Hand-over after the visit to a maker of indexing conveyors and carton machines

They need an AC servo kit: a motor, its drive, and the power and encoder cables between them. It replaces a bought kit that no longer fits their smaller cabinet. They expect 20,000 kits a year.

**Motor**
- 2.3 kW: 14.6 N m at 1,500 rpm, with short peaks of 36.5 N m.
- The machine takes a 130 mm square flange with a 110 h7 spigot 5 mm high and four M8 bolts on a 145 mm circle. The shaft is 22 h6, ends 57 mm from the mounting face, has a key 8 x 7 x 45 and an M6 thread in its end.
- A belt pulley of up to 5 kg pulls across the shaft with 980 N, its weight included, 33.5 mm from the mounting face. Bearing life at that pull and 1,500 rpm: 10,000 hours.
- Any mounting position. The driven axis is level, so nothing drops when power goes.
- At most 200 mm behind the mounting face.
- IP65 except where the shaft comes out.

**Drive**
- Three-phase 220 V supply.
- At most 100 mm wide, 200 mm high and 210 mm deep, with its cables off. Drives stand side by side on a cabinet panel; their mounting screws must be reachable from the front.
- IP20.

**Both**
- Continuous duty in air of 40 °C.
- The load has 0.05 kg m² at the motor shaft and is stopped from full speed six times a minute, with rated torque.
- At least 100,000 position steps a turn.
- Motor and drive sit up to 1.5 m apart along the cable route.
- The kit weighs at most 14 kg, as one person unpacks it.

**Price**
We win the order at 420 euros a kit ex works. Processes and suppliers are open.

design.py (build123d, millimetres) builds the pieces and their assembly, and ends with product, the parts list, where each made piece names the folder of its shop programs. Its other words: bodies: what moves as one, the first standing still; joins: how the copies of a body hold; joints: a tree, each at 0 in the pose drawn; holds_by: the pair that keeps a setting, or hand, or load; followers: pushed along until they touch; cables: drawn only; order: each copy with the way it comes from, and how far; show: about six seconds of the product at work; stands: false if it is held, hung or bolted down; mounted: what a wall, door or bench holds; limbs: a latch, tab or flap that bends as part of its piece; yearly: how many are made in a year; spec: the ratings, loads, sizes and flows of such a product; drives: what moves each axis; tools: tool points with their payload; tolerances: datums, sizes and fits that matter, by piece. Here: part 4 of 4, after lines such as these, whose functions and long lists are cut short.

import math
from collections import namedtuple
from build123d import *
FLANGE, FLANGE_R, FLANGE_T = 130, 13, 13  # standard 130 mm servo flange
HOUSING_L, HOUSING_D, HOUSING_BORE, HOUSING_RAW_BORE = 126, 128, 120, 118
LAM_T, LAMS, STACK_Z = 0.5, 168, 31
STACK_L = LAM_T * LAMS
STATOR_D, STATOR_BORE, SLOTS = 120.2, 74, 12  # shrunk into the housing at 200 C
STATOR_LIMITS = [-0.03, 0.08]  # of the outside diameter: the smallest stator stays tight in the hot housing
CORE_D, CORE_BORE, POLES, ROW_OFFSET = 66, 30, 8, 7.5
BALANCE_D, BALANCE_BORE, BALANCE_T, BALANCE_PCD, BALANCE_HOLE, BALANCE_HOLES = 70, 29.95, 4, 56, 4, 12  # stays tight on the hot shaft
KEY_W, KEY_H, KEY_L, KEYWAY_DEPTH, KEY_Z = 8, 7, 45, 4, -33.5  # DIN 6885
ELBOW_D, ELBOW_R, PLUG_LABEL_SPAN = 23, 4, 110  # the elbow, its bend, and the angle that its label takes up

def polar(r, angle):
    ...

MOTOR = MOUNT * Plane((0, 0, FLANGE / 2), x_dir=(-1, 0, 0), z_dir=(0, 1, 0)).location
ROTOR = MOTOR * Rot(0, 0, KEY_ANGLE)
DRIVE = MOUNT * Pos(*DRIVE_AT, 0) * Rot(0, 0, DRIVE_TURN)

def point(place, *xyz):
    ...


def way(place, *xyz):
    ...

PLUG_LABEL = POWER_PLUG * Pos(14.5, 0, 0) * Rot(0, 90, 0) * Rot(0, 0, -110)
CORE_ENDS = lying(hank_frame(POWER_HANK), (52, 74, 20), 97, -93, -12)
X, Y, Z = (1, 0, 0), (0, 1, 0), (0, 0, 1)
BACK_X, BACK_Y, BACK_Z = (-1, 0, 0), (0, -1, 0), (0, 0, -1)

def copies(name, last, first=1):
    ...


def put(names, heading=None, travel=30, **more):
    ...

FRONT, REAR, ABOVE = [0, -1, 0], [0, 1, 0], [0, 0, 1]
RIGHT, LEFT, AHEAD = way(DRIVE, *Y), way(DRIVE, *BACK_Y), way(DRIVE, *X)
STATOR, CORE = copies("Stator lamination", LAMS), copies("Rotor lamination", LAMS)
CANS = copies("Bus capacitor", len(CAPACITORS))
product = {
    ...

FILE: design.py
    "order": [
        {"group": "stator", "steps": [
            put(STATOR[0]), *[put(name, REAR, 5) for name in STATOR[1:]],
            put(copies("Slot liner", SLOTS), REAR, 95),
            put(copies("Tooth insulator", SLOTS), FRONT), put(copies("Tooth insulator", 2 * SLOTS, SLOTS + 1), REAR),
            put(copies("Coil", SLOTS), in_place="wound"), put(copies("Slot wedge", SLOTS), REAR, 110), put(copies("Phase separator", SLOTS), REAR, 110),
            put("Connection ring-1", REAR)]},
        {"group": "core", "steps": [put(CORE[0]), *[put(name, REAR, 5) for name in CORE[1:]]]},
        {"group": "front end", "steps": [
            put("Front shield-1"), put(["Front bearing outer-1", "Front bearing inner-1"], REAR), put("Bearing retainer-1", REAR), put(copies("Retainer screw", 4), REAR), put("O-ring-1", REAR)]},
        {"group": "rotor", "steps": [
            put("Shaft-1"), put("Balance ring-1", REAR, 135), put("@core", REAR, 130),
            *[put(f"Magnet-{k + 1}", way(ROTOR, *polar(1, ROW_OFFSET * (k // POLES) + 360 * k / POLES), 0), 15) for k in range(2 * POLES)],
            put("Magnet band-1", in_place="wound"),
            put("Balance ring-2", REAR, 45), put(["Rear bearing inner-1", "Rear bearing outer-1"], REAR, 40),
            put("@front end", FRONT, 90), put("Circlip-1", FRONT, 70)]},
        {"group": "rear end", "steps": [put("Rear shield-1"), put("O-ring-2", FRONT), put("Wave washer-1", FRONT)]},
        {"group": "motor", "steps": [
            put("Housing-1"), put("Stator pin-1", ABOVE), put("@stator", REAR, 130), put("Window grommet-1", ABOVE), put("@rotor", FRONT, 150), put(copies("Shield screw", 4), FRONT),
            put("@rear end", REAR, 40), put(copies("Shield screw", 8, 5), REAR),
            put("Encoder hub-1", REAR), put("Hub screw-1", REAR), put(["Encoder carrier-1", "Encoder board-1"], REAR), put(copies("Encoder screw", 3), REAR),
            put("Cover gasket-1", REAR), put("Encoder cover-1", REAR, 40), put(copies("Cover screw", 4), REAR),
            put(["Encoder socket-1", "Encoder socket gasket-1"], ABOVE), put(copies("Encoder socket screw", 4), ABOVE),
            put("Earth tooth washer-1", ABOVE), put("Earth terminal-1", ABOVE), put("Motor lock washer-1", ABOVE), put("Motor earth screw-1", ABOVE),
            put("Pedestal gasket-1", ABOVE), put("Pedestal-1", ABOVE), put(copies("Tooth washer", 4), ABOVE), put(copies("Pedestal screw", 4), ABOVE),
            put(["Power socket-1", "Power socket gasket-1"], ABOVE), put(copies("Tooth washer", 7, 5), ABOVE), put(copies("Power socket screw", 4, 2), ABOVE),
            put("Dust cap-1", ABOVE), put("Power socket screw-1", ABOVE),
            put("Shaft seal-1", FRONT, 70), put("Key-1", way(ROTOR, *Y)), put("Rating label-1", [1, 0, 0]), put("Top label-1", ABOVE)]},
        {"group": "power stage", "steps": [
            put("Power board-1"),
            put([*CANS, "Precharge relay-1", "Auxiliary supply-1", "Stacking header-1", "Fan connector-1", "Resistor connector-1"], RIGHT),
            put(["Terminal block-1", "Terminal link-1"], AHEAD),
            put(["Power module-1", "Bridge rectifier-1"], LEFT)]},  # soldered from above while a jig holds their bases level; their screws pass through the board
        {"group": "control", "steps": [
            put("Control board-1"), put(["Stacking socket-1", "Serial socket-1", "Signal header-1", "Network jack-1", "Feedback socket-1", "Ribbon connector-1"], LEFT), put("Network jack-2", LEFT)]},
        {"group": "panel", "steps": [put("Display board-1"), put(["Digits-1", *copies("Panel key", 4)], AHEAD), put("Ribbon connector-2", way(DRIVE, *BACK_X))]},
        {"group": "front", "steps": [put("Drive front-1"), put("@panel", way(DRIVE, *BACK_X), 40), put(copies("Display screw", 2), way(DRIVE, *BACK_X)), put("Light pipe-1", AHEAD)]},
        {"group": "drive", "steps": [
            put("Heat sink-1"), put("Insulating sheet-1", RIGHT, 60),
            put("@power stage", RIGHT, 60), put([*copies("Module screw", 2), "Bridge screw-1"], RIGHT, 50), put([*copies("Board screw", 2), *copies("Standoff", 4)], RIGHT),
            # each lead's plug goes through its window and onto its socket; then the slit grommet closes the window
            put("Braking resistor-1", way(DRIVE, *BACK_X)), put([*copies("Resistor screw", 2), "Resistor grommet-1"], way(DRIVE, *BACK_X)), put(["Fan plug-1", "Lead grommet-1"], LEFT),
            put("@control", RIGHT), put(copies("Board screw", 6, 3), RIGHT),
            put(["Fan frame-1", "Fan rotor-1"], LEFT), put("Fan guard-1", LEFT), put(copies("Fan screw", 4), LEFT),
            put("Drive cover-1", RIGHT, 70), put("@front", AHEAD, 45), put("Display flap-1", AHEAD), put("Terminal cover-1", AHEAD), put("Signal strip-1", AHEAD),
            put([*copies("Earth washer", 2), "Warning label-1", "Earth label-1"], AHEAD), put(copies("Lock washer", 2), AHEAD), put(copies("Earth screw", 2), AHEAD)]},
        put("@motor"), put("@drive", ABOVE, 200),
        put(["Power plug-1", "Sheath sleeve-1"], ABOVE), *[put([f"Fork terminal-{k}", f"Fork sleeve-{k}"], way(CORE_ENDS, *Z), 25) for k in range(1, 5)],
        put("Plug label-1", way(PLUG_LABEL, *polar(1, PLUG_LABEL_SPAN / 2), 0), 15),
        put(["Encoder plug-1", "Encoder plug insert-1", "Encoder plug boot-1"], ABOVE), put(["Feedback plug-1", "Feedback plug nose-1"], ABOVE),
        put("Cable marker-1", in_place="wound"), put([*copies("Cable tie", 2), "Power cable tie-1"], in_place="tied"),
    ],
    "show": [
        {"move": {"flap": 90, "terminal cover": 90}, "seconds": 0.8},
        {"move": {"terminal cover": 0}, "seconds": 0.6},
        {"move": {"shaft": 90, "fan": 360}, "seconds": 0.7},
        {"move": {"shaft": -90, "fan": 900}, "seconds": 0.8},
        {"move": {"shaft": 1080, "fan": 2880}, "seconds": 2.5, "steady": True},
        {"move": {"flap": 0, "fan": 3240}, "seconds": 0.8},
    ],
    "tolerances": {
        "Housing": {"features": [{"at": [0, 0, STACK_Z - FLANGE_T + STACK_L / 2], "d": HOUSING_BORE, "size": "H7"}]},
        "Stator lamination": {"features": [{"at": [STATOR_D / 2, 0, LAM_T / 2], "size": STATOR_LIMITS}]},
        "Balance ring": {"features": [{"at": [0, 0, BALANCE_T / 2], "d": BALANCE_BORE, "size": "H7"}]},
    },
    "stands": False,
    "mounted": ["Front shield-1", "Heat sink-1"],  # the motor is bolted to its machine, the drive to the cabinet's panel
    "spec": {
        "grams": 12000,
        "volts": 220, "watts": 2300,
        "mates": [["Front shield-1", "PCD 145"]],
        "loads": [{"joint": "shaft", "newton_metres": 36.5}, {"on": "Shaft-1", "newtons": 980, "way": [0, 0, -1], "at": point(MOTOR, 0, 0, KEY_Z)}],
    },
}
